**Kick-off: stationary box stacker for conveyor lines**

Potato and onion packers tip their wooden boxes and then stack the empties by forklift. They want a fixed station in the line that builds stacks of three on its own. We expect to sell 25 a year.

**Duty**
- Up to 120 boxes an hour.
- Boxes are 1,260 mm along the line, 1,190 mm across and 1,000 mm high, 150 kg each. They stand on bearers under their two ends. Between these, the underside is open from both sides, at least 92 mm high.
- Rated lifting load: 300 kg, two empty boxes.
- Boxes arrive at up to 0.2 m/s. Nothing in the line stops them for us.
- After a power cut or an emergency stop, a raised load stays where it is.

**Fits into**
- Our conveyor, top at 1,400 mm above the floor. Its section weighs 200 kg and stands on the new machine: three pairs of feet, 1,020 mm apart across the line and 470 mm apart along it.
- Floor space of 2,600 mm across by 1,600 mm along the line.
- Cable trays beside the track limit the machine to 3,600 mm high. Over the track, 5,200 mm is free for boxes.
- Floors up to 20 mm out of level.
- Machine mass up to 850 kg, for the customers' forklifts.

**Supply and surroundings**
- 400 V three-phase, up to 2.5 kW. The line supplies the control cabinet with 24 V DC, and the safety fence.
- Electrical equipment to EN 60204-1.
- Unheated stores with soil, dust and damp; no hosing down.

**Making**
We are a farm-machinery builder with sheet, tube, welding and machining shops. Regular suppliers do castings, forgings, plastics, gears, springs, grinding and coating, and we buy drives and controls from catalogues.

## Design

x runs across the track, y along it, heights are from the floor.

## What the boxes ask for

A box must rise more than its own 1,000 mm so that the next can run in beneath. I take 1,280 mm of working stroke. The toes that carry the box then work from 1,474 to 2,754 mm. They enter the 92 mm opening 18 mm below the box's floor and raise the box 1,262 mm, which leaves 262 mm over the incoming one.

The load is 300 kg of boxes plus about 165 kg of moving steel: 465 × 9.81 = 4.6 kN. At 120 boxes an hour, three boxes have 90 s.

## Decisions

**1. A mast on each side.** One mast with forks would hold 2.94 kN at 875 mm from its posts, a moment of 2.6 kN m. With two masts each carries 1.47 kN at no more than 361 mm, 0.53 kN m, and the track stays open at both ends. Each mast has two posts of S355 mast channel, nominally 62.5 mm between the flanges, which is also the track for standard combined bearings. With the rollers 260 mm apart, the couple is 0.53/0.26 = 2.0 kN, shared by two posts. I estimate that the masts lean inward by 1 to 2 mm at full height.

**2. One shaft, two chains.** Separate motors could let a box tilt. Screws of Tr 40 × 7 would have to turn at 950 rpm, rubbing at 1.8 m/s in soil dust. I use a 40 mm C45 cross shaft with two 15-tooth sprockets and duplex 16B-2 chains.
- Motor: 1.1 kW at 1,400 rpm gives 7.5 N m. Through a worm of 80:1 at an assumed efficiency of 0.62 that is 372 N m, and over the 61.1 mm pitch radius 6.1 kN, against 4.6 kN needed.
- Speed: 17.5 rpm × 381 mm = 111 mm/s.
- Shaft: 16 × 372 N m/(π × 40³) = 30 MPa in torsion; bending at the bearings and the keyways add to it. Half the torque twists the 1,754 mm between the sprockets by 0.9°, so the far chain lags 1 mm.
- Torque arm: 372/0.23 = 1.6 kN, through a rubber bush into a pin on the mast's foot plate.
- Each top sprocket runs on two 6205 bearings. Its slot gives 32 mm upward, more than a pitch, so two links can come out when the chain has worn.

**3. Toothed chain anchors.** Teeth between the rollers grip one strand, so the chain stays endless. A screw above each anchor levels its carriage by 13 mm either way.

**4. Claws that swing under power.** Free ratchet pawls would drag down a plank wall and catch in its gaps. Here each pair of claws hangs on a frame that swings 20°. In, the toes reach 79 mm under the box and the horns stand 7 mm off its wall, which centres it. Out, the toes clear it by 42 mm.
- The load tries to open the frame: 1,472 N × 167 mm/144 mm = 1.7 kN at the toe's tip. The actuator gives 4 kN, and its self-locking screw and brake hold 10 kN.
- If a box rocks on one toe a side, 1,472 N × 86 mm bends two 10 mm claw sides, 27.6 mm deep, to 50 MPa.
- The claws float upward by 25°. Toes that land on something give 50 mm, and a sensor stops the lift after about 17 mm.

**5. Folding box stops.** A bar rising from below would need guides and, to reach as high, a stroke of 195 mm under the track. Two fingers of 80 × 15 mm instead fold inward on 30 mm shafts and lie 80 mm below the track's top. A crank and an 85 mm actuator turn them by 90°. The actuator's 1.5 kN gives at least 60 N m at the ends of travel; a finger's weight asks about 5 N m. I estimate the blow of a box at 1.7 kN a finger. At the tip that is 1.7 kN × 315 mm/3,000 mm³ = 178 MPa in the finger and 202 MPa in its shaft. Angles under the bearing seats lead the blow into the base.

**6. A base on a levelled stand.** Two 100 mm square outriggers, 1,020 mm apart, carry the conveyor's feet in slots at its 470 mm spacing. The cross shaft runs 25 mm above the outriggers and would block middle feet set in line with the masts, so all six slots lie 75 mm further back. Two 10 mm plates cross the outriggers and hold the masts. The welded stand below has M20 studs: the nuts give 47 mm down and 9 mm up, and the studs can be screwed out 23 mm more.

**7. Cables.** There are no hoses. Leads run in ducts to the masts and up the rear posts in clamps. A cable carrier behind each mast takes those of the swing actuator and the claw sensor to the carriage, with a strain relief at each end. The screened motor cable has its own socket and runs apart from the signals.

## Making 25 a year

- Plates: S235; S355 for the claws' sides and toes and for the arm plates. Laser cutting needs no tools at this volume, so brackets are flat outlines, most of them 6, 8, 10 or 15 mm thick. The bridge under the shaft's middle bearing is folded.
- Stand, outriggers, posts: sawn sections. Rails and braces get 6 mm vents.
- Pivot holes: reamed after welding, so that they line up.
- Pins and cross shaft: C45, turned or ground; heel pins and finger shafts: S355. Chain anchors: milled C45.
- Finish: paint on the fixed frames, zinc on the moving parts and on bolted-in ones such as the bridge and the shims, bare steel on the cross shaft.
- Bought: gearmotor, chains, sprockets, housed and combined bearings, bushes, actuators, carriers, switches, sensors, sockets and junction box.

## Assembly and service

1. Weld the stand, base, masts, carriages, swing frames and claws; coat them.
2. Set the base on the studs and level it. Fit the bridge and the cross shaft with its sprockets.
3. At the bench, run each carriage into its mast from below and bolt on the foot plate, whose buffers keep it in.
4. Push each mast in over the shaft's end; shim, plumb and bolt it, then add its flange bearing.
5. Lay and tension the chains, fit the anchors, level the carriages.
6. Hang the swing frames; fit carriers, switches and fingers.
7. Slide the gearmotor onto the shaft and its torque pin; connect the leads.

Guide bearings, actuators and sensors come off with screws, clips and plugs.

## Check against the brief

| Target | Verdict |
|---|---|
| 120 boxes/h | To be tested with the line. A lift cycle is 11.5 + 2.5 + 4.4 + 9.0 + 4.4 = 32 s; two per stack leave 26 s of the 90 for three boxes to run in and the stack to leave. At 0.2 m/s these four moves of 1.26 m take 25 s, so the margin is thin. Ramps and signals aren't in this sum. To make room for them, the stops, which take 85/15 = 5.7 s, must fold while the stack is set down and released (2.5 + 4.4 = 6.9 s); a time plan must show that it can then leave during the 9.0 s |
| 300 kg | Met by calculation when running: 6.1 kN against 4.6 kN, if the worm reaches its assumed efficiency. Starting isn't shown: it needs 0.62 × 4.6/6.1 = 0.47, and worms start worse than they run. With the maker's figure, work out whether it takes more starting torque or a larger motor |
| Box size and opening | Height and width met: the toes enter 18 mm below the box's floor and clear its walls by 42 mm when out. The bearer next to the stops may be 550 − 355 = 195 mm wide at most; the buyer must confirm this |
| Stopping at 0.2 m/s | To be tested; the blow is an estimate. Every box repeats it, so fatigue at the weld of finger and shaft must be worked out before release; if it governs, the fingers need rubber pads or thicker sections |
| Load stays up | Met by calculation: the motor's spring brake is ordered with 16 N m, and the load asks 3.5 N m of it. The claws' screws lock themselves |
| Conveyor feet and height | Spacing and height fit; the feet's length is to be checked with the conveyor. The middle feet have 75 − 20 = 55 mm from their bolts to the cross shaft, the front ones 395 − 341 = 54 mm to the base plate, so feet up to about 100 mm long fit beside the weld. The fingers rise 5 to 20 mm behind the middle of the rear feet; whether the conveyor has a gap between its rollers there, and no cross member, must be checked too. Strength met: even machine, conveyor and stack, 1,400 kg, at mid-span bend the two outriggers to 6,867 N × 1,310 mm/4/43,000 mm³ = 52 MPa, against 235 |
| 2,600 × 1,600 mm | Met: about 2,340 × 1,450 mm |
| 3,600 mm high | Met: 3,250 mm, and at most about 3,310 mm with studs and chain tensioners fully out |
| 5,200 mm over the track | Met: two raised boxes reach 4,662 mm |
| 20 mm out of level | Met: 32 mm up and 47 mm down at each stud |
| 850 kg | About 750 kg estimated; to be weighed |
| 400 V, 2.5 kW | Met: √3 × 400 V × 2.8 A = 1.9 kVA when lifting; the swing actuators' 24 V × 16 A = 0.4 kW comes only while the lift stands |
| EN 60204-1 | To be assessed with the cabinet |
| Soil, dust, damp | To be tested. Most bearings are sealed and most steel is coated, but the cross shaft, chains and sprockets are bare: their rust protection and lubrication have yet to be specified |

**Weak spots**
- A box stops with its middle 80 mm in front of the claws' middle, so the front claws carry 65 % of it. Stops 80 mm further back would put the console's rear wall within 6 mm of the outriggers' bevelled ends. Lifting on the front strand cuts the offset from the chain to 19 mm.
- The claws pass a box only if the swing actuators have worked. End signals and the claw sensors guard this.
- Chains and claws have no covers and rely on the line's fence. Its openings and distances are still to be agreed with the buyer.
- Full boxes are beyond this drive.

design.py (build123d, millimetres) builds the pieces and their assembly, and ends with product, the parts list, where each made piece names the folder of its shop programs. Its other words: bodies: what moves as one, the first standing still; joins: how the copies of a body hold; joints: a tree, each at 0 in the pose drawn; stops: copies that meet at the end of a range; loops: pins that close a linkage; couples: gears, screws, belts and cables; followers: pushed along until they touch; cables: drawn only; order: each copy with the way it comes from, and how far; show: about six seconds of the product at work; carries: the load of its use; yearly: how many are made in a year; spec: the ratings, loads, sizes and flows of such a product; drives: what moves each axis; tools: tool points with their payload. Part 1 of 4:

FILE: design.py
"""Twin-mast box stacker: two chain-lifted carriages, each with a pair of claws on a swing frame, and two box stops.

x runs across the track, y along it (boxes come in from -y), z up. A size named _X is the distance from the
middle of the track and holds for both sides. Flat pieces lie about their own mid-plane.
"""

from functools import cache
from math import atan2, cos, degrees, hypot, pi, radians, sin, sqrt, tan

from build123d import *


SIDES = (-1, 1)  # left, right
ENDS = (-1, 1)  # front, rear
CLEAR = {4: 4.5, 5: 5.5, 6: 6.6, 8: 9, 10: 11, 12: 13.5, 14: 15.5, 16: 17.5, 20: 22}  # clearance holes
PITCH = {4: 0.7, 5: 0.8, 6: 1, 8: 1.25, 10: 1.5, 12: 1.75, 14: 2, 16: 2, 20: 2.5}
HEXAGON = {6: (10, 4, 5.2), 8: (13, 5.3, 6.8), 10: (16, 6.4, 8.4), 12: (18, 7.5, 10.8), 14: (21, 8.8, 12.8), 16: (24, 10, 14.8), 20: (30, 12.5, 18)}  # flats, head, nut
WASHER = {8: (8.4, 16, 1.6), 10: (10.5, 20, 2), 12: (13, 24, 2.5), 14: (15, 28, 2.5), 16: (17, 30, 3), 20: (21, 37, 3)}
LOCK_WASHER, LOCK_T = {10: (10.7, 16.6), 12: (13, 19.5)}, 2.5  # wedge-lock pairs DIN 25201; other screws go in with thread locker
THIN, MEDIUM, PLATE, THICK = 6, 8, 10, 15  # stock plate
WIDE_LOCK_D = 25.4  # the pair M12 with the large outside, for slots
LEAD_IN = 0.5
VENT_D = 6  # in every closed tube


def turned(x, y, angle):
    """The point (x, y) after a turn about the origin."""
    a = radians(angle)
    return x * cos(a) - y * sin(a), x * sin(a) + y * cos(a)


# Stand
LEG_X, LEG_Y, LEG_W, LEG_WALL, STAND_TOP = 510, 655, 70, 4, 953
FOOT_W, ANCHOR_AT = 140, 51  # holes for M12 floor anchors
CAP_T = 20
LEG_L = STAND_TOP - CAP_T - PLATE
RAIL_W, RAIL_WALL, RAIL_Z = 60, 4, 225
CROSS_SPAN, SIDE_SPAN = 2 * LEG_X - LEG_W, 2 * LEG_Y - LEG_W
BRACE_W, BRACE_WALL = 30, 3
CROSS_RISE, CROSS_Z, SIDE_RISE, SIDE_Z = 32.5, 595, 25.5, 575  # slope and mid height of the braces
LONG_BRACE_L, SIDE_BRACE_L = CROSS_SPAN / cos(radians(CROSS_RISE)), SIDE_SPAN / cos(radians(SIDE_RISE))
HALF_BRACE_FROM = BRACE_W / 2 / sin(radians(2 * CROSS_RISE))
HALF_BRACE_L = LONG_BRACE_L / 2 - HALF_BRACE_FROM
STUD_D, STUD_L, STUD_TOP = 20, 160, 1070

# Base
BASE_X, BASE_Z, BASE_TOP = 908, 1026, 1162
MAST_Y = 328  # half width of the masts and of the bridge
SHIM_T, SHIM_W = 3, 60  # shims of 0 to 6 take up what the welded base is off in width
BASE_Y = MAST_Y + SHIM_T  # inner face of the plates
GUSSET_X, GUSSET_TOP, EAR_TOP = 675, 1303, 1455
MAST_BOLT_Z = [1123 + 76 * k for k in range(5)]
CLIP_BOLTS = [(-888, 1052), (-810, 1052), (-269, 1086)]
EARTH_X, EARTH_Z = CLIP_BOLTS[-1]  # in the rear plate this hole takes the earth bolt, on bare metal
RIGGER_W, RIGGER_WALL, RIGGER_Z, RIGGER_L, RIGGER_BEVEL = 100, 5, 1088, 1290, 35
RIGGER_TOP, RIGGER_BOTTOM = RIGGER_Z + RIGGER_W / 2, RIGGER_Z - RIGGER_W / 2
WINDOW_PLAY, WINDOW_R = 1.6, 7  # passes a hollow section EN 10219 at its largest, 100.8 with corners of R8
TRACK_SLOT_Y, TRACK_SLOT_L, TRACK_SLOT_W = (-395, 75, 545), 80, 30  # the conveyor, whose top lies at z = 1400, is bolted on here; its middle feet stand behind the cross shaft
SOLE_W, SOLE_END = 136, 700
SOLE_L = SOLE_END - BASE_Y - PLATE
REST_L, REST_W = 60, 30  # ledges that the posts land on, welded from below
DUCT_X, DUCT_L, DUCT_W, DUCT_H, DUCT_WALL = 220, 560, 60, 25, 3  # open cable ducts

# Masts: posts of rolled mast channel size 0, 86.5 x 36, which is sold as the track of the combined bearings: 62.5 +1/0 inside, roots R3
POST_X, POST_W, POST_D, POST_WALL, POST_BOTTOM, MAST_TOP = 875, 87, 36, 12, 1085, 3250
POST_IN, POST_OUT, POST_L = POST_X - POST_W / 2, POST_X + POST_W / 2, MAST_TOP - THIN - POST_BOTTOM
TIE_Y = MAST_Y - 6  # half width of head and foot plates
HEAD_BOTTOM, HEAD_SPAN_Y, HEAD_EAR_BOTTOM = 3127, 192, 2982
FOOT_PLATE_BOTTOM, FOOT_PLATE_WAIST, FOOT_PLATE_TOP = 1085, 1235, 1335
FOOT_BOLT, FOOT_BOLT_Y, FOOT_BOLT_Z = 8, 304, (1110, 1200, 1290)
CABLE_HOLE_Y, CABLE_HOLE_Z, CABLE_HOLE_D = 250, 1122, 44

# Lift drive: chain ISO 606 16B-2
CHAIN_P, ROLLER_D, LINK_H, STRAND_GAP, INNER_W, TEETH = 25.4, 15.88, 21, 31.88, 17, 15
PITCH_R = CHAIN_P / 2 / sin(pi / TEETH)
LIFT_PER_DEGREE = TEETH * CHAIN_P / 360
CHAIN_X, SHAFT_Z, STRAND_LINKS = 877, 1183, 78.5
IDLER_Z = SHAFT_Z + STRAND_LINKS * CHAIN_P
TOOTH_W, SPROCKET_D, SHROUD_D, HUB_L = 15.8, 132, 92, 22
SPROCKET_W = STRAND_GAP + TOOTH_W
SHAFT_D, SHAFT_PLAY = 40, 0.04
KEY_W, KEY_H, KEYWAY_DEPTH, SPROCKET_KEY_L, REDUCER_KEY_L = 12, 8, 5, 56, 110  # DIN 6885 A
SPROCKET_KEY_X = CHAIN_X - HUB_L / 2
LIFT_DOWN, LIFT_UP = 80, 1320

# Housed insert bearings. Pillow blocks: centre height, length, bolt spacing, width, foot, barrel radius and width
UCP208, UCP206 = (49.2, 184, 137, 54, 18, 48, 34), (43, 165, 121, 48, 17, 42, 26)
UC208, UC206 = (40, 53, 19, 30.2, 22.5, 8), (30, 41, 15.9, 22.2, 17.5, 6)  # bore, ring, short end, long end, set screw at, thread
UCF_W, UCF_HOLES, UCF_FOOT, UCF_H, UCF_CENTRE = 130, 102, 15, 36, 21  # UCF208
HOUSING_BOLT, UCF_HOLE_D, UCP_SLOT = 14, 16, (21, 17)
FLANGE_X, HEAD_OUT = POST_OUT + THICK, POST_OUT + PLATE
MID_BEARING_X = 35
BRIDGE_W, BRIDGE_DROP, BRIDGE_BEND, BRIDGE_BOLT_X, BRIDGE_BOLT_Z = 220, 80, 8, 85, 1081
BRIDGE_TOP = SHAFT_Z - UCP208[0]

# Gearmotor: worm reducer size 110, ordered with a hollow shaft of 40 H8, and IEC 80 B14 brake motor
WORM_CENTRES, WORM_RATIO, REDUCER_W, HOLLOW_L, REDUCER_PCD, SPIGOT_D = 110, 80, 144, 155, 165, 130
REDUCER_HALF, REDUCER_FRONT, INPUT_FLANGE_Z, INPUT_FLANGE_D = 126, 167, 160, 160
MOTOR_D, MOTOR_L, MOTOR_BODY_L = 158, 285, 190
MOTOR_KW, MOTOR_RPM, WORM_EFFICIENCY = 1.1, 1400, 0.62
REDUCER_X = FLANGE_X + UCF_CENTRE + UC208[3] + HOLLOW_L / 2
REDUCER_BOLTS = [turned(REDUCER_PCD / 2, 0, 45 + 90 * k) for k in range(4)]
HOLLOW_PLAY = 0.3  # the end bolt clamps the pole ring on the cross shaft; the hollow shaft floats between it and the flange bearing
SHAFT_FROM, SHAFT_TO = -round(REDUCER_X + HOLLOW_L / 2 + HOLLOW_PLAY), 985
TORQUE_ARM, TORQUE_EYE_D, TORQUE_PIN_BODY, TORQUE_PIN_PLAY = 230, 64, 40, 0.1
TORQUE_BORE, TORQUE_BUSH_D, TORQUE_BUSH_L, TORQUE_CORE_L = 25, 50, 50, 56  # bonded bush
TORQUE_RUBBER = (46, 30)  # outside and bore; the rated 1620 N press it with 1.1 MPa
GEAR_LEAN = 1  # keeps the motor clear of the carriage when the rubber bush gives
TORQUE_AT = turned(TORQUE_ARM, 0, GEAR_LEAN)
TORQUE_PLATE_X = REDUCER_X - REDUCER_W / 2 - MEDIUM / 2
TORQUE_PIN_SHOULDER = round(TORQUE_PLATE_X - TORQUE_CORE_L / 2 - FLANGE_X)
TORQUE_PIN_L = TORQUE_PIN_SHOULDER + TORQUE_CORE_L - 0.5  # the end bolt clamps the bush's core
POLE_RING_T, RUBBER_GRIP = 8, 0.8

# Top sprockets, on two bearings 6205 each
IDLER_BORE, IDLER_OUTSIDE, IDLER_BEARING_W, IDLER_SPACER_L, IDLER_SHOULDER_D = 25, 52, 15, 16, 32
IDLER_COLLAR_D, IDLER_COLLAR_L, IDLER_THREAD, IDLER_THREAD_L, IDLER_STUD_END = 44, 10, 20, 30, -54
IDLER_SEAT_FROM = POST_OUT - CHAIN_X - IDLER_SPACER_L / 2 - IDLER_BEARING_W
IDLER_SEAT_TO = IDLER_SEAT_FROM + 2 * IDLER_BEARING_W + IDLER_SPACER_L
TENSION_DOWN, TENSION_UP = 8, 32  # more than a pitch: when the slot is used up, two links are taken out
TENSION_W, TENSION_H, TENSION_T = 56, 44, 20
JACK_LUG_Z, JACK_AT, JACK_L = HEAD_BOTTOM + 10, 15, 70

# Carriages
BACK_X, BACK_T, CARRIAGE_Y, CARRIAGE_BOTTOM, CARRIAGE_TOP = 815, 12, 325, 1480, 1907
BACK_OUT = BACK_X + BACK_T
CHEEK_Y, CHEEK_BOTTOM, NOSE_R = 259, 1545, 28
BACK_HOLE_Y, BACK_HOLE_Z, BACK_HOLE_D = 302, 1578, 16
GUIDE_Z, GUIDE_D, GUIDE_W, GUIDE_H, GUIDE_CORE_D = (1565, 1825), 62, 20, 40.5, 42  # combined bearings size 0 on flange plates
GUIDE_PLATE, GUIDE_SCREWS = (60, 100, 10), [(a * 20, b * 40) for a in SIDES for b in ENDS]
SIDE_ROLLER_D, SIDE_ROLLER_W, SIDE_ROLLER_PROUD = 20, 14, 2.5  # it runs on the post's web
GUIDE_PLAY, GUIDE_SHIM_T = 0.3, 1.2  # shims set the side rollers' play; unscrewed, a bearing slides along its post and off the bar's end
BAR_T, BAR_OUT, BAR_BOTTOM, BAR_TOP = 25, 910, 1440, 1880  # roller bars, welded on behind the cheeks
BAR_FACE = MAST_Y - POST_WALL - GUIDE_PLAY - GUIDE_H - GUIDE_SHIM_T
BAR_Y = BAR_FACE - BAR_T / 2
BUFFER_D, BUFFER_H, BUFFER_Y, LUG_W, LUG_L, BUFFER_IN = 40, 30, BAR_Y, 44, 66, 44
COMB_L, COMB_W, COMB_BASE, COMB_TOOTH = 90, 85, 28, (9.4, 16, 17)  # chain anchor, on the front strand, under the box's middle
COMB_Z = SHAFT_Z + (19.5 - TEETH / 4) * CHAIN_P
COMB_Y = -(PITCH_R + LINK_H / 2 + 0.3 + COMB_BASE / 2)
COMB_BOLT, COMB_BOLTS, BLIND_THREAD_L = 12, (-28, 28), 22
LEVEL_TRAVEL, LEVEL_AT, LEVEL_LUG_W, LEVEL_SCREW_L = 13, 18, 24, 60  # a screw sets each carriage's height on its anchor by half a pitch each way
LEVEL_LUG_Z = COMB_Z + COMB_L / 2 + 30
KEEPER_Y = -(PITCH_R - LINK_H / 2 - 0.3 - MEDIUM / 2)
BRACKET_OUT, BRACKET_BOTTOM, BRACKET_TOP = 1105, 1515, 1780

# Swing frames and claws
SWING_X, SWING_Z, SWING_RANGE = 683, 1813, 20
PAWL_X, PAWL_Z, PAWL_RANGE = 748, 1506, 25
PIVOT_D, PIVOT_PLAY, PIVOT_THREAD_L = 20, 0.05, 26
BUSH_D, BUSH_L, BUSH_FLANGE_D, BUSH_FLANGE_T, BUSH_GRIP = 24, 23, 28, 2, 0.05  # sintered bushes in reamed seats
END_PLAY = 1
END_WASHER_D, END_WASHER_T = 32, 4
SWING_TUBE_D, SWING_TUBE_WALL, SWING_BOSS_L = 50, 5, 63
ARM_OUT = CHEEK_Y - PLATE / 2 - BUSH_FLANGE_T - END_PLAY  # outer face of the arms
ARM_W, ARM_BACK, ARM_LEAN, ARM_WEB_L, ARM_FOOT_R, FOOT_BOSS_D = 46, 20, 25, 200, 28, 38
SWING_TUBE_L = 2 * (ARM_OUT - SWING_BOSS_L)
SWING_PIN_L = 2 * CHEEK_Y + PLATE - 0.5
CLAW_IN, CLAW_OUT = 190, 355
CLAW_GAP = CLAW_OUT - CLAW_IN - 2 * PLATE
TOE_TIP, TOE_TOP, TOE_ROOT, TOE_L = 123, -8, 30, 86  # from the pawl's pivot, with the toe level
HORN_AT, HORN_D, HORN_WALL = (-13, 90), 48, 3
HORN_WEB_H = round(HORN_AT[1] - sqrt((HORN_D / 2) ** 2 - (TOE_ROOT + HORN_AT[0]) ** 2) - TOE_TOP)
HEEL_D, HEEL_AT, HEEL_L = 16, 46, 75
CLAW_HUB_D, CLAW_HUB_FROM = 36, ARM_OUT + BUSH_FLANGE_T + END_PLAY
CLAW_HUB_L = CLAW_OUT - PLATE - CLAW_HUB_FROM
PAWL_SHAFT_L, CROSS_PIN_D, CROSS_PIN_Y = 2 * CLAW_OUT + 1, 6, 300  # the end bolts tighten on the shaft, not on the cross pins
PAWL_AT = (PAWL_X - SWING_X, PAWL_Z - SWING_Z)
HEEL_PIN_AT = tuple(a + b for a, b in zip(PAWL_AT, turned(HEEL_AT, HEEL_D / 2, SWING_RANGE)))
FOLDED_HORN = tuple(a + b for a, b in zip(PAWL_AT, turned(*HORN_AT, SWING_RANGE - PAWL_RANGE)))
ARM_FACE = -turned(*FOLDED_HORN, -ARM_LEAN)[0] - HORN_D / 2  # the folded horn rests on the arm

# Tubular screw actuators, with their forks and pins
CASE_L, NUT_FROM, EYE_W, ACTUATOR_SOCKET_AT = 250, 136, 38, 45
SWING_SIZE, STOP_SIZE = (50, 28), (38, 20)  # diameters of case and rod
SWING_N, SWING_SPEED, STOP_N, STOP_SPEED = 4000, 12, 1500, 15  # 150 kg on a pair of toes ask 1240 to 1670 N of the swing actuator
FORK_Y, CLEVIS_D, CLEVIS_HEAD_D, CLEVIS_HEAD_L, CLEVIS_GROOVE_D, CLEVIS_GROOVE_W, CLEVIS_TIP = 23, 12, 18, 3, 9, 1.15, 3.5
FORK_OUT = FORK_Y + THIN / 2
CLEVIS_SHIM_T = 3  # shim rings of 0 to 6 under each clip take up what the welded fork is off in width
CLEVIS_GRIP = 2 * FORK_OUT + CLEVIS_SHIM_T + 0.3
PUSH_Z, PUSH_FROM_X, PUSH_TO_X = 1662, 1075, 690

# Box stops
FINGER_X, FINGER_Z, FINGER_Y, FINGER_W, FINGER_T, FINGER_H, FINGER_RANGE = 320, 1280, 550, 80, 15, 315, 90
CONSOLE_Y, CONSOLE_HALF, CONSOLE_BOTTOM, CONSOLE_TOP = 440, 80, 1100, 1205
SEAT_T, SEAT_W, SEAT_FROM, SEAT_TO, STOP_BEARING_Y = THICK, 46, 180, 430, 61
SEAT_TOP = FINGER_Z - UCP206[0]
RIB_W, RIB_H, RIB_L = 50, 100, 2 * CONSOLE_HALF - MEDIUM  # angles 100 x 50 x 10 between the console's walls
FINGER_SHAFT_D, FINGER_SHAFT_FROM = UC206[0], 352
FINGER_SHAFT_L = FINGER_Y + FINGER_T - FINGER_SHAFT_FROM
CRANK_HUB_D, CRANK_R, CRANK_LEAN, CRANK_PIN_D = 45, 60, 25, 8
CRANK_HUB_L = round(2 * (STOP_BEARING_Y - UC206[2]))  # fills the room between the bearings' rings, which take the box's push
CRANK_BORE = FINGER_SHAFT_D + 0.2
CRANK_X, CRANK_Z = FINGER_X - CRANK_R * sin(radians(CRANK_LEAN)), FINGER_Z - CRANK_R * cos(radians(CRANK_LEAN))
FOLD_FROM_X, FOLD_FROM_Z, FLOOR_W, FLOOR_Z = 25, 1125, 110, 1104
FOLD_L = hypot(CRANK_X - FOLD_FROM_X, CRANK_Z - FOLD_FROM_Z)
FOLD_SLOPE = degrees(atan2(CRANK_Z - FOLD_FROM_Z, CRANK_X - FOLD_FROM_X))

# Cable carriers
CARRIER_P, CARRIER_H, CARRIER_W, CARRIER_WALL, CARRIER_BEND = 38, 30, 46, 5, 30
CARRIER_LAP, CARRIER_PIN_D, CARRIER_PLAY = (CARRIER_W - CARRIER_WALL) / 2, 8, 0.2
CARRIER_LASH = 1  # degrees, at a link's stops, which lie inside its laps
CARRIER_Y, CARRIER_END_Z, CARRIER_LINKS = 420, 1658, 27  # the links of the two straight strands
CARRIER_COUNT = CARRIER_LINKS + 180 // CARRIER_BEND - 1
CARRIER_OUTER_LINKS = {-1: 21, 1: 25}  # the right one is fixed higher on its post
CARRIER_SPAN = sum(CARRIER_P * sin(radians(a)) for a in range(CARRIER_BEND, 180, CARRIER_BEND))
CARRIER_FIXED_Z = {s: CARRIER_END_Z + (2 * n - CARRIER_LINKS) * CARRIER_P for s, n in CARRIER_OUTER_LINKS.items()}
CARRIER_TAIL, CARRIER_SCREWS, SADDLE_T, SADDLE_RISE = 50, (-42, -24), 5, 1.5
CARRIER_X = POST_OUT + THIN + SADDLE_RISE + CARRIER_H / 2
REACH_X = CARRIER_X + CARRIER_SPAN + CARRIER_H / 2 + SADDLE_RISE  # inner face of the carrier arm
REACH_BOTTOM, REACH_TOP = 1520, 1608

# Switches, sensors and junction box
SWITCH_Y, SWITCH_Z, SWITCH_SCREWS, SWITCH_DEPTH, SWITCH_TOP = 260, 2872, ((-15, 20), (15, 80)), 34, 87  # EN 50041
SWITCH_LEVER, SWITCH_ROLLER_R = (-50, -32), 11  # the lever clamps on its shaft at any angle, which sets the trip point
OVERRUN = 55  # from the cam's first touch to the buffers: a switch trips 31 before them, at 25 degrees, and is forced open at 50
CAM_Y, CAM_H, CAM_OUT = 205, 40, 976  # so deep that no lever can spring back behind it
CAM_TOP = SWITCH_Z + SWITCH_LEVER[1] - SWITCH_ROLLER_R - (LIFT_UP - OVERRUN)
LOW_SWITCH_Z = CAM_TOP - CAM_H + SWITCH_LEVER[1] - SWITCH_ROLLER_R - (LIFT_DOWN - OVERRUN)  # upside down on the left mast
HOME_Y, HOME_Z, SENSOR_D, SENSOR_L = BAR_Y, 1560, 18, 60  # M18 x 1
SENSOR_GAP, SENSOR_HOLE_D, SENSOR_NUT_T = 3, SENSOR_D + 0.5, 4
BOX_SENSOR_AT, BOX_SENSOR_TILT = (140, FINGER_Y - 10, 1160), 45  # sees a box only when it is at the stops; dirt slides off its lens
CLAW_SENSOR_AT = (24, 75)  # from the pawl's pivot: the horn covers it when the toes are pushed up 17 of their 50
PLUG_D, PLUG_L, PLUG_GRIP, STUB_D, STUB_L = 15, 40, 8, 12, 10  # keyed plugs M12 x 1 and their sockets, IEC 61076-2
JBOX_L, JBOX_W, JBOX_H, JBOX_LID, JBOX_WALL, JBOX_Y, JBOX_SCREW_X = 180, 90, 68, 12, 3, 262, 66
JBOX_CORNERS = [(a * (JBOX_L / 2 - 8), b * (JBOX_W / 2 - 8)) for a in SIDES for b in ENDS]
SOCKET_L, SOCKET_W, SOCKET_H, GLAND_L = 94, 44, 32, 18
MOTOR_SOCKET_Y, MOTOR_SOCKET_H, MOTOR_SOCKET_SCREW_X, MOTOR_SOCKET_FOOT = 150, 50, 54, 4  # under the bridge
MOTOR_GLAND_X, MOTOR_GLAND_DROP, MOTOR_CABLE_D, EARTH_CABLE_D = -28, 18, 11, 5
GLANDS = {  # place on the box's wall, way out and cable diameter
    "encoder": ((-90, -22, 20), (-1, 0, 0), 6),
    "home": ((-90, -22, 46), (-1, 0, 0), 5),
    "left claw": ((-90, 0, 20), (-1, 0, 0), 5),
    "left switch": ((-90, 0, 46), (-1, 0, 0), 6),
    "left swing": ((-90, 22, 20), (-1, 0, 0), 7),
    "lower switch": ((-90, 22, 46), (-1, 0, 0), 6),
    "right claw": ((90, 0, 20), (1, 0, 0), 5),
    "right switch": ((90, 0, 46), (1, 0, 0), 6),
    "right swing": ((90, 22, 20), (1, 0, 0), 7),
    "left stop": ((-40, 45, 46), (0, 1, 0), 7),
    "box sensor": ((0, 45, 46), (0, 1, 0), 5),
    "right stop": ((40, 45, 46), (0, 1, 0), 7),
}
CONSOLE_WAYS = [(GLANDS[g][0][0], BRIDGE_TOP + GLANDS[g][0][2]) for g in ("left stop", "box sensor", "right stop")]
CLIP_DROP, BRIDGE_CLIP_Y, SEAL_T, STOP_HOLE_D = 20, -120, 1, 20
HOLDER_W, HOLDER_L, HOLDER_T, HOLDER_WAYS = 46, 20, 10, (8, 17)  # comb clamps for the cables
HOLDER_CABLES = {-HOLDER_WAYS[1]: "switch", -HOLDER_WAYS[0]: "claw", HOLDER_WAYS[0]: "swing", HOLDER_WAYS[1]: "claw"}  # the cable that each way fits
HOLDER_GRIP = 0.4  # a way is so much shallower than its cable
HOLDER_Z = (1560, 1880, 2200, 2700)  # on weld pads on the backs of the rear posts
RELIEF_DROP = 118  # a clamp below each end of a carrier takes the strain off its cables
ARM_HOLDER_Y, ARM_HOLDER_Z = 220, 1570
CLAW_CABLE_Z = ARM_HOLDER_Z + HOLDER_WAYS[0]

UP = (Align.CENTER, Align.CENTER, Align.MIN)
DOWN = (Align.CENTER, Align.CENTER, Align.MAX)


# ---------------------------------------------------------------- shared features


def under(thickness):
    """The underside of a flat piece."""
    return Plane.XY.offset(-thickness / 2)


def outline(*corners):
    """A face through corners (x, y) or (x, y, radius)."""
    points = [c[:2] for c in corners]
    area = sum(a[0] * b[1] - a[1] * b[0] for a, b in zip(points, points[1:] + points[:1]))
    with BuildSketch() as sketch:
        Polygon(*(points if area > 0 else points[::-1]), align=None)
        for x, y, radius in (c for c in corners if len(c) == 3):
            fillet(sketch.vertices().sort_by_distance((x, y, 0))[0], radius)
    return sketch.sketch


def symmetric(*right_half):
    """An outline with its mirror image about the y axis."""
    return outline(*right_half, *[(-c[0], *c[1:]) for c in reversed(right_half)])


def strap(radius, end, end_radius):
    """The face that two tangents enclose between a circle at the origin and another at end."""
    way = degrees(atan2(end[1], end[0]))
    lean = 90 - degrees(atan2(radius - end_radius, sqrt(hypot(*end) ** 2 - (radius - end_radius) ** 2)))
    near = [turned(radius, 0, way + k * lean) for k in (-1, 1)]
    far = [tuple(a + b for a, b in zip(end, turned(end_radius, 0, way + k * lean))) for k in (-1, 1)]
    with BuildSketch() as sketch:
        with BuildLine():
            Line(near[0], far[0])
            ThreePointArc(far[0], turned(hypot(*end) + end_radius, 0, way), far[1])
            Line(far[1], near[1])
            ThreePointArc(near[1], turned(-radius, 0, way), near[0])
        make_face()
    return sketch.sketch


def flat_bar(length, width, thickness, corner=0, holes=()):
    """A rectangular plate with holes (x, y, diameter)."""
    with BuildPart() as part:
        with BuildSketch(under(thickness)):
            RectangleRounded(length, width, corner) if corner else Rectangle(length, width)
            for x, y, d in holes:
                with Locations((x, y)):
                    Circle(d / 2, mode=Mode.SUBTRACT)
        extrude(amount=thickness)
    return part.part


def square_tube(width, wall, length, start=0, end=0, vent=True):
    """A hollow section along x, its ends bevelled by start and end."""
    with BuildPart() as part:
        with BuildSketch(Plane.YZ):
            RectangleRounded(width, width, 2 * wall)
            RectangleRounded(width - 2 * wall, width - 2 * wall, wall, mode=Mode.SUBTRACT)
        extrude(amount=length / 2 + width, both=True)
        for way, bevel in ((-1, start), (1, end)):
            split(bisect_by=Plane((way * length / 2, 0, 0), z_dir=(-way, 0, way * tan(radians(bevel)))), keep=Keep.TOP)
        if vent:
            with Locations((length / 4, 0, -width / 2)):
                Cylinder(VENT_D / 2, 3 * wall, mode=Mode.SUBTRACT)
    return part.part


def revolved(*corners):
    """A body of revolution about z, from corners (radius, z)."""
    with BuildPart() as part:
        with BuildSketch(Plane.XZ):
            add(outline(*corners))
        revolve(axis=Axis.Z)
    return part.part


def sleeve(outside, bore, length, edge=LEAD_IN, cross_hole=None):
    """A sleeve standing on z = 0, with broken edges and perhaps a cross hole (z, diameter)."""
    with BuildPart() as part:
        Cylinder(outside / 2, length, align=UP)
        Cylinder(bore / 2, length, align=UP, mode=Mode.SUBTRACT)
        if edge:
            chamfer(part.edges().filter_by(GeomType.CIRCLE), edge)
        if cross_hole:
            with Locations((0, 0, cross_hole[0])):
                Cylinder(cross_hole[1] / 2, outside + 2, rotation=(90, 0, 0), mode=Mode.SUBTRACT)
    return part.part


def tapped_hole(d, depth):
    """A blind thread from z = 0 downward, over its core hole and the drill's point."""
    core, floor = (d - PITCH[d]) / 2, -depth - 3 * PITCH[d]
    return revolved((0, 0), (d / 2, 0), (d / 2, -depth), (core, -depth), (core, floor), (0, floor - core * tan(radians(31))))


def pivot_bar(length, cross_holes=()):
    """A ground bar along z, tapped M10 at both ends."""
    with BuildPart() as part:
        Cylinder((PIVOT_D - PIVOT_PLAY) / 2, length)
        chamfer(part.edges().filter_by(GeomType.CIRCLE), 1)
        with Locations(Pos(0, 0, length / 2), Pos(0, 0, -length / 2) * Rot(180, 0, 0)):
            add(tapped_hole(10, PIVOT_THREAD_L), mode=Mode.SUBTRACT)
        for z in cross_holes:
            with Locations((0, 0, z)):
                Cylinder(CROSS_PIN_D / 2, 2 * PIVOT_D, rotation=(90, 0, 0), mode=Mode.SUBTRACT)
    return part.part


def fork_plate(hub_d, eye, width):
    """One plate of a fork: a saddle that is welded on a hub at the origin, and an eye for a clevis pin."""
    with BuildPart() as part:
        with BuildSketch(under(THIN)):
            add(strap(width / 2, eye, 14))
            Circle(hub_d / 2, mode=Mode.SUBTRACT)
            with Locations(eye):
                Circle(CLEVIS_D / 2, mode=Mode.SUBTRACT)
        extrude(amount=THIN)
    return part.part


# ---------------------------------------------------------------- stand


@cache
def make_foot():
    return flat_bar(FOOT_W, FOOT_W, PLATE, 5, [(k * ANCHOR_AT, k * ANCHOR_AT, CLEAR[12]) for k in ENDS])


@cache
def make_leg():
    return square_tube(LEG_W, LEG_WALL, LEG_L, vent=False)


@cache
def make_leg_cap():
    return flat_bar(LEG_W, LEG_W, CAP_T, 2 * LEG_WALL, [(0, 0, STUD_D)])


@cache
def make_cross_rail():
    return square_tube(RAIL_W, RAIL_WALL, CROSS_SPAN)


@cache
def make_side_rail():
    return square_tube(RAIL_W, RAIL_WALL, SIDE_SPAN)


@cache
def make_long_brace():
    return square_tube(BRACE_W, BRACE_WALL, LONG_BRACE_L, CROSS_RISE, CROSS_RISE)


@cache
def make_half_brace():
    return square_tube(BRACE_W, BRACE_WALL, HALF_BRACE_L, 90 - 2 * CROSS_RISE, -CROSS_RISE)


@cache
def make_side_brace():
    return square_tube(BRACE_W, BRACE_WALL, SIDE_BRACE_L, SIDE_RISE, SIDE_RISE)


# ---------------------------------------------------------------- base


@cache
def make_base_plate():
    top, gusset, ear = BASE_TOP - BASE_Z, GUSSET_TOP - BASE_Z, EAR_TOP - BASE_Z
    with BuildPart() as part:
        with BuildSketch(under(PLATE)):
            add(symmetric((BASE_X, 0, 10), (BASE_X, ear, 15), (POST_IN, ear, 15), (POST_IN, gusset, 30), (GUSSET_X, top, 80)))
            with Locations([(s * LEG_X, RIGGER_Z - BASE_Z - WINDOW_PLAY / 2) for s in SIDES]):
                RectangleRounded(RIGGER_W + WINDOW_PLAY, RIGGER_W + WINDOW_PLAY, WINDOW_R, mode=Mode.SUBTRACT)
            with Locations([(s * POST_X, z - BASE_Z) for s in SIDES for z in MAST_BOLT_Z]):
                Circle(CLEAR[16] / 2, mode=Mode.SUBTRACT)
            with Locations([(s * BRIDGE_BOLT_X, BRIDGE_BOLT_Z - BASE_Z) for s in SIDES]):
                Circle(CLEAR[12] / 2, mode=Mode.SUBTRACT)
            with Locations([(x, z - BASE_Z) for x, z in CLIP_BOLTS]):
                Circle(CLEAR[10] / 2, mode=Mode.SUBTRACT)
        extrude(amount=PLATE)
    return part.part


@cache
def make_outrigger():
    with BuildPart() as part:
        add(square_tube(RIGGER_W, RIGGER_WALL, RIGGER_L, RIGGER_BEVEL, -RIGGER_BEVEL, vent=False))
        with Locations([(e * LEG_Y, 0, -RIGGER_W / 2) for e in ENDS]):
            Cylinder(CLEAR[STUD_D] / 2, 3 * RIGGER_WALL, mode=Mode.SUBTRACT)
        with BuildSketch(Plane.XY.offset(RIGGER_W / 2)):
            with Locations([(y, 0) for y in TRACK_SLOT_Y]):
                SlotOverall(TRACK_SLOT_L, TRACK_SLOT_W)
        extrude(amount=-2 * RIGGER_WALL, mode=Mode.SUBTRACT)
    return part.part


@cache
def make_sole_plate():
    with BuildPart() as part:
        with BuildSketch(under(PLATE)):
            add(symmetric((SOLE_W / 2, 0), (SOLE_W / 2, SOLE_L, 10)))
            with Locations((0, LEG_Y - BASE_Y - PLATE)):
                Circle(CLEAR[STUD_D] / 2, mode=Mode.SUBTRACT)
        extrude(amount=PLATE)
    return part.part


@cache
def make_post_rest():
    return flat_bar(REST_L, REST_W, THICK)


@cache
def make_mast_shim():
    length = EAR_TOP - 5 - POST_BOTTOM
    with BuildPart() as part:
        with BuildSketch(under(SHIM_T)):
            RectangleRounded(SHIM_W, length, 3, align=(Align.CENTER, Align.MIN))
            with Locations([(0, z - POST_BOTTOM) for z in MAST_BOLT_Z]):
                Circle(CLEAR[16] / 2, mode=Mode.SUBTRACT)
        extrude(amount=SHIM_T)
    return part.part


@cache
def make_bridge_shim():
    return flat_bar(BRIDGE_W, 40, SHIM_T, 3, [(s * BRIDGE_BOLT_X, 0, CLEAR[12]) for s in SIDES])


def channel(width, depth, wall, length):
    """A channel along z, its back on y = 0."""
    with BuildPart() as part:
        with BuildSketch():
            Rectangle(width, depth, align=(Align.CENTER, Align.MIN))
            with Locations((0, wall)):
                Rectangle(width - 2 * wall, depth, align=(Align.CENTER, Align.MIN), mode=Mode.SUBTRACT)
        extrude(amount=length)
    return part.part


@cache
def make_cable_duct():
    return channel(DUCT_W, DUCT_H, DUCT_WALL, DUCT_L)


def console_wall(end, holes):
    """A wall of the console, with a hump for each bearing seat. end: its corners toward the outrigger; holes: (x, z, diameter)."""
    top, hump = CONSOLE_TOP - RIGGER_TOP, SEAT_TOP - SEAT_T - RIGGER_TOP
    with BuildPart() as part:
        with BuildSketch(under(MEDIUM)):
            add(symmetric(*end, (SEAT_TO, hump), (SEAT_FROM, hump), (SEAT_FROM - 18, top, 8)))
            for x, z, d in holes:
                with Locations((x, z - RIGGER_TOP)):
                    Circle(d / 2, mode=Mode.SUBTRACT)
        extrude(amount=MEDIUM)
    return part.part


@cache
def make_console_plate():
    """Stands on both outriggers. Its holes are cable ways"""
    bottom, top = CONSOLE_BOTTOM - RIGGER_TOP, CONSOLE_TOP - RIGGER_TOP
    inside, end = LEG_X - RIGGER_W / 2 - 15, LEG_X + RIGGER_W / 2 - 10
    return console_wall([(inside - 30, bottom, 10), (inside, 0, 5), (end, 0), (end, 14, 10), (end - 55, top, 15), (SEAT_TO + 18, top, 8)],
                        [(x, z, STOP_HOLE_D) for x, z in CONSOLE_WAYS])


@cache
def make_console_back():
    """Lies between the outriggers and leaves their slots free. Its holes are a cable way and the clevis pins' way in"""
    bottom, top, wall = CONSOLE_BOTTOM - RIGGER_TOP, CONSOLE_TOP - RIGGER_TOP, LEG_X - RIGGER_W / 2
    return console_wall([(wall - 70, bottom, 10), (wall - 35, bottom - 35, 10), (wall, bottom - 35), (wall, top - 15, 8)],
                        [(*CONSOLE_WAYS[1], STOP_HOLE_D), *[(s * FOLD_FROM_X, FOLD_FROM_Z, CLEVIS_HEAD_D + 4) for s in SIDES]])


@cache
def make_console_floor():
    return flat_bar(FLOOR_W, 2 * CONSOLE_HALF - MEDIUM, MEDIUM)


@cache
def make_console_rib():
    """Leads the blow of a box from the bearing seats, which lie on its long leg, into the outrigger, which its short leg meets."""
    with BuildPart() as part:
        with BuildSketch():
            add(outline((0, 0), (RIB_W, 0), (RIB_W, PLATE), (PLATE, PLATE), (PLATE, RIB_H), (0, RIB_H)))
        extrude(amount=RIB_L / 2, both=True)
    return part.part


@cache
def make_console_lug():
    foot = FLOOR_Z + MEDIUM / 2 - FOLD_FROM_Z
    with BuildPart() as part:
        with BuildSketch(under(THIN)):
            add(symmetric((FOLD_FROM_X + 22, foot), (FOLD_FROM_X + 16, 16, 12)))
            with Locations([(s * FOLD_FROM_X, 0) for s in SIDES]):
                Circle(CLEVIS_D / 2, mode=Mode.SUBTRACT)
        extrude(amount=THIN)
    return part.part


@cache
def make_bearing_seat():
    middle = (SEAT_FROM + SEAT_TO) / 2
    return flat_bar(SEAT_TO - SEAT_FROM, SEAT_W, SEAT_T, 5, [(FINGER_X - middle + k * UCP206[2] / 2, 0, HOUSING_BOLT) for k in ENDS])


@cache
def make_bridge():
    """A folded tray between the base plates, lying on its back; it carries the middle bearing, the junction box and the motor's socket."""
    half, outer = MAST_Y, BRIDGE_BEND + THIN
    with BuildPart() as part:
        with BuildSketch(Plane.YZ):
            add(outline((-half, BRIDGE_DROP), (-half, 0, outer), (half, 0, outer), (half, BRIDGE_DROP), (half - THIN, BRIDGE_DROP),
                        (half - THIN, THIN, BRIDGE_BEND), (THIN - half, THIN, BRIDGE_BEND), (THIN - half, BRIDGE_DROP)))
        extrude(amount=BRIDGE_W / 2, both=True)
        with Locations([(s * BRIDGE_BOLT_X, 0, BRIDGE_TOP - BRIDGE_BOLT_Z) for s in SIDES]):
            Cylinder(CLEAR[12] / 2, 2 * half, rotation=(90, 0, 0), mode=Mode.SUBTRACT)
        with BuildSketch():
            with Locations([(-MID_BEARING_X, e * UCP208[2] / 2) for e in ENDS]):
                Circle(CLEAR[HOUSING_BOLT] / 2)
            with Locations((CLIP_DROP - MOTOR_GLAND_X, BRIDGE_CLIP_Y)):
                Circle(CLEAR[10] / 2)
            with Locations([(s * x, y) for x, y in ((JBOX_SCREW_X, JBOX_Y), (MOTOR_SOCKET_SCREW_X, MOTOR_SOCKET_Y)) for s in SIDES]):
                Circle(3)
            with Locations((0, JBOX_Y)):
                RectangleRounded(SOCKET_L + 4, SOCKET_W + 4, 5)
        extrude(amount=THIN, mode=Mode.SUBTRACT)
    return part.part


# ---------------------------------------------------------------- masts


@cache
def make_post():
    """A channel whose flanges and web are the rollers' track. Both flanges are tapped, so that one post fits all four places."""
    with BuildPart() as part:
        add(channel(POST_W, POST_D, POST_WALL, POST_L))
        with Locations([(0, 0, z - POST_BOTTOM) for z in MAST_BOLT_Z]):
            Cylinder(CLEAR[16] / 2, 3 * POST_WALL, rotation=(90, 0, 0), mode=Mode.SUBTRACT)
        with Locations([(0, MAST_Y - FOOT_BOLT_Y, z - POST_BOTTOM) for z in FOOT_BOLT_Z]):
            Cylinder(FOOT_BOLT / 2, POST_W, rotation=(0, 90, 0), mode=Mode.SUBTRACT)
    return part.part


@cache
def make_post_cap():
    return flat_bar(POST_W, POST_D, THIN, 2)


@cache
def make_head_plate():
    top, bottom, ear = MAST_TOP - IDLER_Z, HEAD_BOTTOM - IDLER_Z, HEAD_EAR_BOTTOM - IDLER_Z
    with BuildPart() as part:
        with BuildSketch(under(PLATE)):
            add(symmetric((HEAD_SPAN_Y, bottom, 30), (MAST_Y - POST_D, ear, 10), (TIE_Y, ear, 5), (TIE_Y, top, 5)))
            with Locations((0, (TENSION_UP - TENSION_DOWN) / 2)):
                SlotCenterToCenter(TENSION_UP + TENSION_DOWN, IDLER_THREAD + 0.5, rotation=90, mode=Mode.SUBTRACT)
        extrude(amount=PLATE)
    return part.part


@cache
def make_foot_plate():
    bottom, waist, top = FOOT_PLATE_BOTTOM - SHAFT_Z, FOOT_PLATE_WAIST - SHAFT_Z, FOOT_PLATE_TOP - SHAFT_Z
    ear, hump = BUFFER_Y - LUG_W / 2 - 8, UCF_W / 2 + 7
    with BuildPart() as part:
        with BuildSketch(under(THICK)):
            add(symmetric((TIE_Y, bottom, 8), (TIE_Y, top, 8), (ear, top, 8), (ear - 30, waist, 20), (hump + 20, waist, 10), (hump, hump, 10)))
            Circle(SHAFT_D / 2 + 8, mode=Mode.SUBTRACT)
            with GridLocations(UCF_HOLES, UCF_HOLES, 2, 2):
                Circle(HOUSING_BOLT / 2, mode=Mode.SUBTRACT)
            with Locations([(e * FOOT_BOLT_Y, z - SHAFT_Z) for e in ENDS for z in FOOT_BOLT_Z]):
                Circle(CLEAR[FOOT_BOLT] / 2, mode=Mode.SUBTRACT)
            with Locations(TORQUE_AT):
                Circle(CLEAR[12] / 2, mode=Mode.SUBTRACT)
            with Locations((CABLE_HOLE_Y, CABLE_HOLE_Z - SHAFT_Z)):
                Circle(CABLE_HOLE_D / 2, mode=Mode.SUBTRACT)
        extrude(amount=THICK)
    return part.part


@cache
def make_buffer_lug():
    with BuildPart() as part:
        with BuildSketch(under(THICK)):
            add(outline((0, -LUG_W / 2), (0, LUG_W / 2), (-LUG_L, LUG_W / 2, 12), (-LUG_L, -LUG_W / 2, 12)))
            with Locations((-BUFFER_IN, 0)):
                Circle(4, mode=Mode.SUBTRACT)
        extrude(amount=THICK)
    return part.part


@cache
def make_jack_lug():
    """Takes the screw that lifts the top sprocket to tension the chain"""
    with BuildPart() as part:
        with BuildSketch(under(PLATE)):
            add(outline((0, -18), (30, -18, 8), (30, 18, 8), (0, 18)))
            with Locations((JACK_AT, 0)):
                Circle(4, mode=Mode.SUBTRACT)
        extrude(amount=PLATE)
    return part.part


@cache
def make_tension_plate():
    return flat_bar(TENSION_W, TENSION_H, TENSION_T, 4, [(0, 0, IDLER_THREAD + 0.5)])


@cache
def make_carrier_tab():
    """Ends below the carrier's first pin, so that the links swing clear of it. Its tail carries the strain relief."""
    root, bottom, top = MAST_Y - POST_D + 8 - CARRIER_Y, -CARRIER_TAIL - 20, -CARRIER_H / 2
    half, tail = CARRIER_W / 2, -RELIEF_DROP - HOLDER_L
    with BuildPart() as part:
        with BuildSketch(under(THIN)):
            add(outline((root, bottom), (-half - 8, bottom, 8), (-half - 8, tail, 8), (half, tail, 8), (half, top, 8), (root, top)))
            with Locations([(0, z) for z in (*CARRIER_SCREWS, -RELIEF_DROP)]):
                Circle(2.5, mode=Mode.SUBTRACT)
        extrude(amount=THIN)
    return part.part


@cache
def make_holder_pad():
    return flat_bar(HOLDER_W, HOLDER_L, MEDIUM, 3, [(0, 0, 5)])


@cache
def make_switch_tab():
    with BuildPart() as part:
        with BuildSketch(under(THIN)):
            add(outline((-25, 8, 6), (TIE_Y - SWITCH_Y, 8), (TIE_Y - SWITCH_Y, 92), (-25, 92, 6)))
            with Locations(SWITCH_SCREWS):
                Circle(2.5, mode=Mode.SUBTRACT)
        extrude(amount=THIN)
    return part.part


def sensor_tab(reach):
    """About its sensor; the welded edge lies at x = reach."""
    with BuildPart() as part:
        with BuildSketch(under(THIN)):
            add(outline((-20, -22, 10), (reach, -22), (reach, 22), (-20, 22, 10)))
            Circle(SENSOR_HOLE_D / 2, mode=Mode.SUBTRACT)
        extrude(amount=THIN)
    return part.part


@cache
def make_sensor_tab():
    return sensor_tab(TIE_Y - HOME_Y)


@cache
def make_console_tab():
    return sensor_tab(BOX_SENSOR_AT[1] - CONSOLE_Y - CONSOLE_HALF - MEDIUM / 2)


# ---------------------------------------------------------------- lift drive

KEYWAYS = [(-REDUCER_X, REDUCER_KEY_L), (-SPROCKET_KEY_X, SPROCKET_KEY_L), (SPROCKET_KEY_X, SPROCKET_KEY_L)]


@cache
def make_cross_shaft():
    """All keyways lie in one line, so that the two chains run in step."""
    with BuildPart() as part:
        with BuildSketch(Plane.YZ.offset(SHAFT_FROM)):
            Circle((SHAFT_D - SHAFT_PLAY) / 2)
        extrude(amount=SHAFT_TO - SHAFT_FROM)
        chamfer(part.edges().filter_by(GeomType.CIRCLE), LEAD_IN)
        with BuildSketch(Plane.XY.offset(SHAFT_D / 2 - KEYWAY_DEPTH)):
            for x, length in KEYWAYS:
                with Locations((x, 0)):
                    SlotOverall(length, KEY_W)
        extrude(amount=KEY_H, mode=Mode.SUBTRACT)
        with Locations(Pos(SHAFT_FROM, 0, 0) * Rot(0, -90, 0)):
            add(tapped_hole(12, PIVOT_THREAD_L), mode=Mode.SUBTRACT)
    return part.part


@cache
def make_idler_pin():
    """Its collar bears on the head plate at z = 0. The seat is for two bearings 6205."""
    stud, collar, shoulder, seat, end = IDLER_THREAD / 2, IDLER_COLLAR_D / 2, IDLER_SHOULDER_D / 2, IDLER_BORE / 2, IDLER_SEAT_TO - 0.5
    with BuildPart() as part:
        add(revolved((0, IDLER_STUD_END), (stud - 2, IDLER_STUD_END), (stud, IDLER_STUD_END + 2), (stud, 0), (collar, 0), (collar, IDLER_COLLAR_L),
                     (shoulder, IDLER_COLLAR_L), (shoulder, IDLER_SEAT_FROM), (seat, IDLER_SEAT_FROM), (seat, end - 1), (seat - 1, end), (0, end)))
        with Locations((0, 0, end)):
            add(tapped_hole(10, PIVOT_THREAD_L), mode=Mode.SUBTRACT)
    return part.part


@cache
def make_idler_spacer():
    return sleeve(IDLER_SHOULDER_D, IDLER_BORE + 0.2, IDLER_SPACER_L)


@cache
def make_torque_plate():
    with BuildPart() as part:
        with BuildSketch(under(MEDIUM)):
            add(strap(REDUCER_PCD / 2 + 18, (TORQUE_ARM, 0), TORQUE_EYE_D / 2 + 14))
            Circle(SPIGOT_D / 2 + 0.5, mode=Mode.SUBTRACT)
            with Locations(REDUCER_BOLTS):
                Circle(CLEAR[10] / 2, mode=Mode.SUBTRACT)
            with Locations((TORQUE_ARM, 0)):
                Circle(TORQUE_EYE_D / 2 + 0.15, mode=Mode.SUBTRACT)
        extrude(amount=MEDIUM)
    return part.part


@cache
def make_torque_eye():
    """Welded into the torque plate; it holds the bush over its whole length."""
    return sleeve(TORQUE_EYE_D, TORQUE_BUSH_D, TORQUE_BUSH_L, 2 * LEAD_IN)


@cache
def make_torque_pin():
    body, pin = TORQUE_PIN_BODY / 2, (TORQUE_BORE - TORQUE_PIN_PLAY) / 2
    with BuildPart() as part:
        add(revolved((0, 0), (body - LEAD_IN, 0), (body, LEAD_IN), (body, TORQUE_PIN_SHOULDER), (pin, TORQUE_PIN_SHOULDER),
                     (pin, TORQUE_PIN_L - 2), (pin - 2, TORQUE_PIN_L), (0, TORQUE_PIN_L)))
        with Locations(Rot(180, 0, 0)):
            add(tapped_hole(12, PIVOT_THREAD_L), mode=Mode.SUBTRACT)
        with Locations((0, 0, TORQUE_PIN_L)):
            add(tapped_hole(10, PIVOT_THREAD_L), mode=Mode.SUBTRACT)
    return part.part


# ---------------------------------------------------------------- carriages


@cache
def make_back_plate():
    """The origin is the keyhole through which the swing actuator goes in with its socket."""
    bottom, top, case = CARRIAGE_BOTTOM - PUSH_Z, CARRIAGE_TOP - PUSH_Z, SWING_SIZE[0] / 2
    with BuildPart() as part:
        with BuildSketch(under(BACK_T)):
            add(symmetric((CARRIAGE_Y, bottom, 12), (CARRIAGE_Y, top, 8)))
            Circle(case + 4, mode=Mode.SUBTRACT)
            RectangleRounded(STUB_D + 6, case + STUB_L + 5, 4, align=(Align.CENTER, Align.MAX), mode=Mode.SUBTRACT)
            for e in ENDS:
                add(outline((e * 48, 135, 8), (e * 48, 40, 8), (e * 165, 40, 8)), mode=Mode.SUBTRACT)
                add(outline((e * 65, top - 17, 6), (e * 135, top - 17, 6), (e * 65, top - 62, 6)), mode=Mode.SUBTRACT)
            with Locations([(e * BACK_HOLE_Y, BACK_HOLE_Z - PUSH_Z) for e in ENDS]):
                Circle(BACK_HOLE_D / 2, mode=Mode.SUBTRACT)
            with Locations([(COMB_Y, COMB_Z + z - PUSH_Z) for z in COMB_BOLTS]):
                SlotCenterToCenter(2 * LEVEL_TRAVEL, CLEAR[COMB_BOLT], rotation=90, mode=Mode.SUBTRACT)
            with Locations((0, CLAW_CABLE_Z - PUSH_Z)):
                Circle(STOP_HOLE_D / 2, mode=Mode.SUBTRACT)  # cable way
        extrude(amount=BACK_T)
    return part.part


@cache
def make_cheek():
    back, top, bottom = BACK_X - SWING_X, CARRIAGE_TOP - SWING_Z, CHEEK_BOTTOM - SWING_Z
    upper, lower = turned(NOSE_R, 0, 134), turned(NOSE_R, 0, 209)
    with BuildPart() as part:
        with BuildSketch(under(PLATE)):
            add(outline((back, bottom), (back, top), (68, top, 25), upper, lower, (back - 10, bottom, 5)))
            Circle(NOSE_R)
            Circle(PIVOT_D / 2, mode=Mode.SUBTRACT)
        extrude(amount=PLATE)
    return part.part


@cache
def make_roller_bar():
    back, front, top = BACK_OUT - POST_X, BAR_OUT - POST_X, BAR_TOP - BAR_BOTTOM
    with BuildPart() as part:
        with BuildSketch(under(BAR_T)):
            add(outline((back, 0, 5), (front, 0, 5), (front, top, 5), (back, top)))
            with Locations([(x, z + y - BAR_BOTTOM) for z in GUIDE_Z for x, y in GUIDE_SCREWS]):
                Circle(CLEAR[10] / 2, mode=Mode.SUBTRACT)
        extrude(amount=BAR_T)
    return part.part


@cache
def make_guide_shim():
    return flat_bar(*GUIDE_PLATE[:2], GUIDE_SHIM_T, 3, [(x, y, CLEAR[10]) for x, y in GUIDE_SCREWS])

@cache
def make_actuator_bracket():
    """Reaches out between the chain's strands, above and below the actuator's case. The origin is the actuator's rear pin."""
    back, out, step = BACK_OUT - PUSH_FROM_X, BRACKET_OUT - PUSH_FROM_X, REACH_X - PUSH_FROM_X
    bottom, top, ledge = BRACKET_BOTTOM - PUSH_Z, BRACKET_TOP - PUSH_Z, REACH_TOP + 8 - PUSH_Z
    with BuildPart() as part:
        with BuildSketch(under(THIN)):
            add(outline((back, bottom), (step, bottom), (step, ledge), (out, ledge + 12, 10), (out, 60, 25), (-115, top, 40), (back, top),
                        (back, 34), (-18, 34, 8), (-18, -32, 8), (back, -32)))
            Circle(CLEVIS_D / 2, mode=Mode.SUBTRACT)
            add(outline((-70, 62, 5), (-125, 62, 5), (-125, 92, 5), (-105, 92, 5)), mode=Mode.SUBTRACT)
            add(outline((-30, -58, 8), (-120, -58, 8), (-120, -122, 8), (-30, -122, 8)), mode=Mode.SUBTRACT)
        extrude(amount=THIN)
    return part.part


@cache
def make_carrier_arm():
    """Runs back from the actuator bracket, outside the rear post, to the carrier's moving end."""
    front, half, bottom, top = -FORK_OUT - 4 - CARRIER_Y, CARRIER_W / 2 + 7, REACH_BOTTOM - CARRIER_END_Z, REACH_TOP - CARRIER_END_Z
    saddle = -CARRIER_H / 2 - 2
    with BuildPart() as part:
        with BuildSketch(under(PLATE)):
            add(outline((front, bottom, 3), (half, bottom, 15), (half, saddle, 8), (-half, saddle, 8), (-half - 20, top, 15), (front, top, 3)))
            with Locations([(0, z) for z in CARRIER_SCREWS]):
                Circle(CLEAR[5] / 2, mode=Mode.SUBTRACT)
            with Locations((0, -RELIEF_DROP), (ARM_HOLDER_Y - CARRIER_Y, ARM_HOLDER_Z - CARRIER_END_Z)):
                Circle(2.5, mode=Mode.SUBTRACT)
        extrude(amount=PLATE)
    return part.part


@cache
def make_chain_keeper():
    """Keeps the chain on the anchor's teeth"""
    return flat_bar(COMB_W, COMB_L + 2 * LEVEL_TRAVEL, MEDIUM)


@cache
def make_level_lug():
    """Its screw bears on the anchor's top and takes the chain's pull"""
    half, tip = LEVEL_LUG_W / 2, LEVEL_AT + 14
    with BuildPart() as part:
        with BuildSketch(under(THICK)):
            add(outline((0, -half), (tip, -half, 8), (tip, half, 8), (0, half)))
            with Locations((LEVEL_AT, 0)):
                Circle(5, mode=Mode.SUBTRACT)
        extrude(amount=THICK)
    return part.part


@cache
def make_switch_cam():
    """Its arm passes between the guide screws; its head works the top switches upward and the lower one downward."""
    tip, arm = CAM_OUT - BACK_OUT, -CAM_H / 2 - 4
    with BuildPart() as part:
        with BuildSketch(under(THICK)):
            add(outline((0, 0), (0, arm), (tip - 55, arm, 10), (tip - 35, -CAM_H, 10), (tip, -CAM_H, 2), (tip, 0, 2)))
        extrude(amount=THICK)
    return part.part


@cache
def make_chain_anchor():
    """Two rows of three teeth stand between the rollers of the 16B-2 chain. Its face y = 0 is bolted to the back plate."""
    with BuildPart() as part:
        Box(COMB_L, COMB_W, COMB_BASE, align=(Align.CENTER, Align.MIN, Align.MIN))
        with Locations((0, CHAIN_X - BACK_OUT, COMB_BASE)):
            with GridLocations(CHAIN_P, STRAND_GAP, 3, 2):
                Box(*COMB_TOOTH, align=UP)
        with Locations([Pos(x, 0, COMB_BASE / 2) * Rot(90, 0, 0) for x in COMB_BOLTS]):
            add(tapped_hole(COMB_BOLT, BLIND_THREAD_L), mode=Mode.SUBTRACT)
    return part.part


# ---------------------------------------------------------------- swing frames and claws


@cache
def make_swing_tube():
    return sleeve(SWING_TUBE_D, SWING_TUBE_D - 2 * SWING_TUBE_WALL, SWING_TUBE_L, 0)


@cache
def make_swing_boss():
    return sleeve(SWING_TUBE_D, BUSH_D, SWING_BOSS_L)


@cache
def make_arm_plate():
    """Hangs from the swing boss at the origin; its foot carries the pawl shaft and the heel pin."""
    back = BACK_X - 8 - SWING_X
    knee = (back - ARM_BACK * cos(radians(ARM_LEAN))) / sin(radians(ARM_LEAN))
    sole = PAWL_AT[1] - ARM_FOOT_R
    with BuildPart() as part:
        with BuildSketch(under(MEDIUM)):
            add(outline(turned(-ARM_FACE, 0, ARM_LEAN), (*turned(-ARM_FACE, -255, ARM_LEAN), 15), (PAWL_AT[0], PAWL_AT[1] + ARM_FOOT_R - 4),
                        (PAWL_AT[0], sole), (back, sole, 25), (*turned(ARM_BACK, -knee, ARM_LEAN), 40), turned(ARM_BACK, 0, ARM_LEAN)))
            with Locations(PAWL_AT):
                Circle(ARM_FOOT_R)
                Circle(FOOT_BOSS_D / 2 + 0.15, mode=Mode.SUBTRACT)
            Circle(SWING_TUBE_D / 2, mode=Mode.SUBTRACT)
            with Locations(HEEL_PIN_AT):
                Circle(HEEL_D / 2 + 0.1, mode=Mode.SUBTRACT)
        extrude(amount=MEDIUM)
    return part.part


@cache
def make_arm_web():
    return flat_bar(ARM_WEB_L, ARM_W - 2 * MEDIUM, THIN)


@cache
def make_foot_boss():
    return sleeve(FOOT_BOSS_D, BUSH_D, ARM_W)


@cache
def make_heel_pin():
    with BuildPart() as part:
        Cylinder(HEEL_D / 2, HEEL_L, align=UP)
    return part.part


@cache
def make_claw_tab():
    """Welded on the end of the front heel pin, at the origin."""
    eye = (CLAW_SENSOR_AT[0] - HEEL_AT, CLAW_SENSOR_AT[1] - HEEL_D / 2)
    with BuildPart() as part:
        with BuildSketch(under(THIN)):
            add(strap(HEEL_D / 2 + THIN, eye, SENSOR_D / 2 + 7))
            Circle(HEEL_D / 2 + 0.1, mode=Mode.SUBTRACT)
            with Locations(eye):
                Circle(SENSOR_HOLE_D / 2, mode=Mode.SUBTRACT)
        extrude(amount=THIN)
    return part.part


@cache
def make_swing_lever():
    return fork_plate(SWING_TUBE_D, (PUSH_TO_X - SWING_X, PUSH_Z - SWING_Z), 48)


@cache
def make_swing_pin():
    return pivot_bar(SWING_PIN_L)


@cache
def make_pawl_shaft():
    return pivot_bar(PAWL_SHAFT_L, (-CROSS_PIN_Y, CROSS_PIN_Y))


@cache
def make_end_washer():
    with BuildPart() as part:
        with BuildSketch(under(END_WASHER_T)):
            Circle(END_WASHER_D / 2)
            Circle(CLEAR[10] / 2, mode=Mode.SUBTRACT)
        extrude(amount=END_WASHER_T)
    return part.part


@cache
def make_clevis_pin():
    """Its head bears at z = 0; the groove is for a DIN 6799 clip of size 9."""
    pin, head, groove = (CLEVIS_D - PIVOT_PLAY) / 2, CLEVIS_HEAD_D / 2, CLEVIS_GROOVE_D / 2
    clip = CLEVIS_GRIP + CLEVIS_GROOVE_W
    tip = clip + CLEVIS_TIP
    return revolved((0, -CLEVIS_HEAD_L), (head, -CLEVIS_HEAD_L), (head, 0), (pin, 0), (pin, CLEVIS_GRIP), (groove, CLEVIS_GRIP), (groove, clip),
                    (pin, clip), (pin, tip - 1), (pin - 1, tip), (0, tip))


@cache
def make_claw_side():
    """Toe toward -x, horn upward and heel toward +x, about the pawl's pivot. The heel's top bears on the heel pin."""
    horn_x, horn_y, horn_r = *HORN_AT, HORN_D / 2
    with BuildPart() as part:
        with BuildSketch(under(PLATE)):
            add(outline((-TOE_TIP, TOE_TOP, 8), (-TOE_TIP, TOE_TOP - 22, 11), (0, -38, 60), (HEEL_AT + 4, -34, 12), (HEEL_AT + 10, 0, 4), (24, 0, 10),
                        (horn_x + horn_r, horn_y), (horn_x - horn_r, horn_y), (horn_x - horn_r, TOE_TOP, 5)))
            with Locations(HORN_AT):
                Circle(horn_r)
                Circle(6, mode=Mode.SUBTRACT)  # drains the horn tube
            Circle(PIVOT_D / 2 + 0.2, mode=Mode.SUBTRACT)
        extrude(amount=PLATE)
    return part.part


@cache
def make_toe_plate():
    return flat_bar(TOE_L, CLAW_GAP, PLATE)


@cache
def make_horn_tube():
    return sleeve(HORN_D, HORN_D - 2 * HORN_WALL, CLAW_GAP, 0)


@cache
def make_horn_web():
    return flat_bar(HORN_WEB_H, CLAW_GAP, THIN)
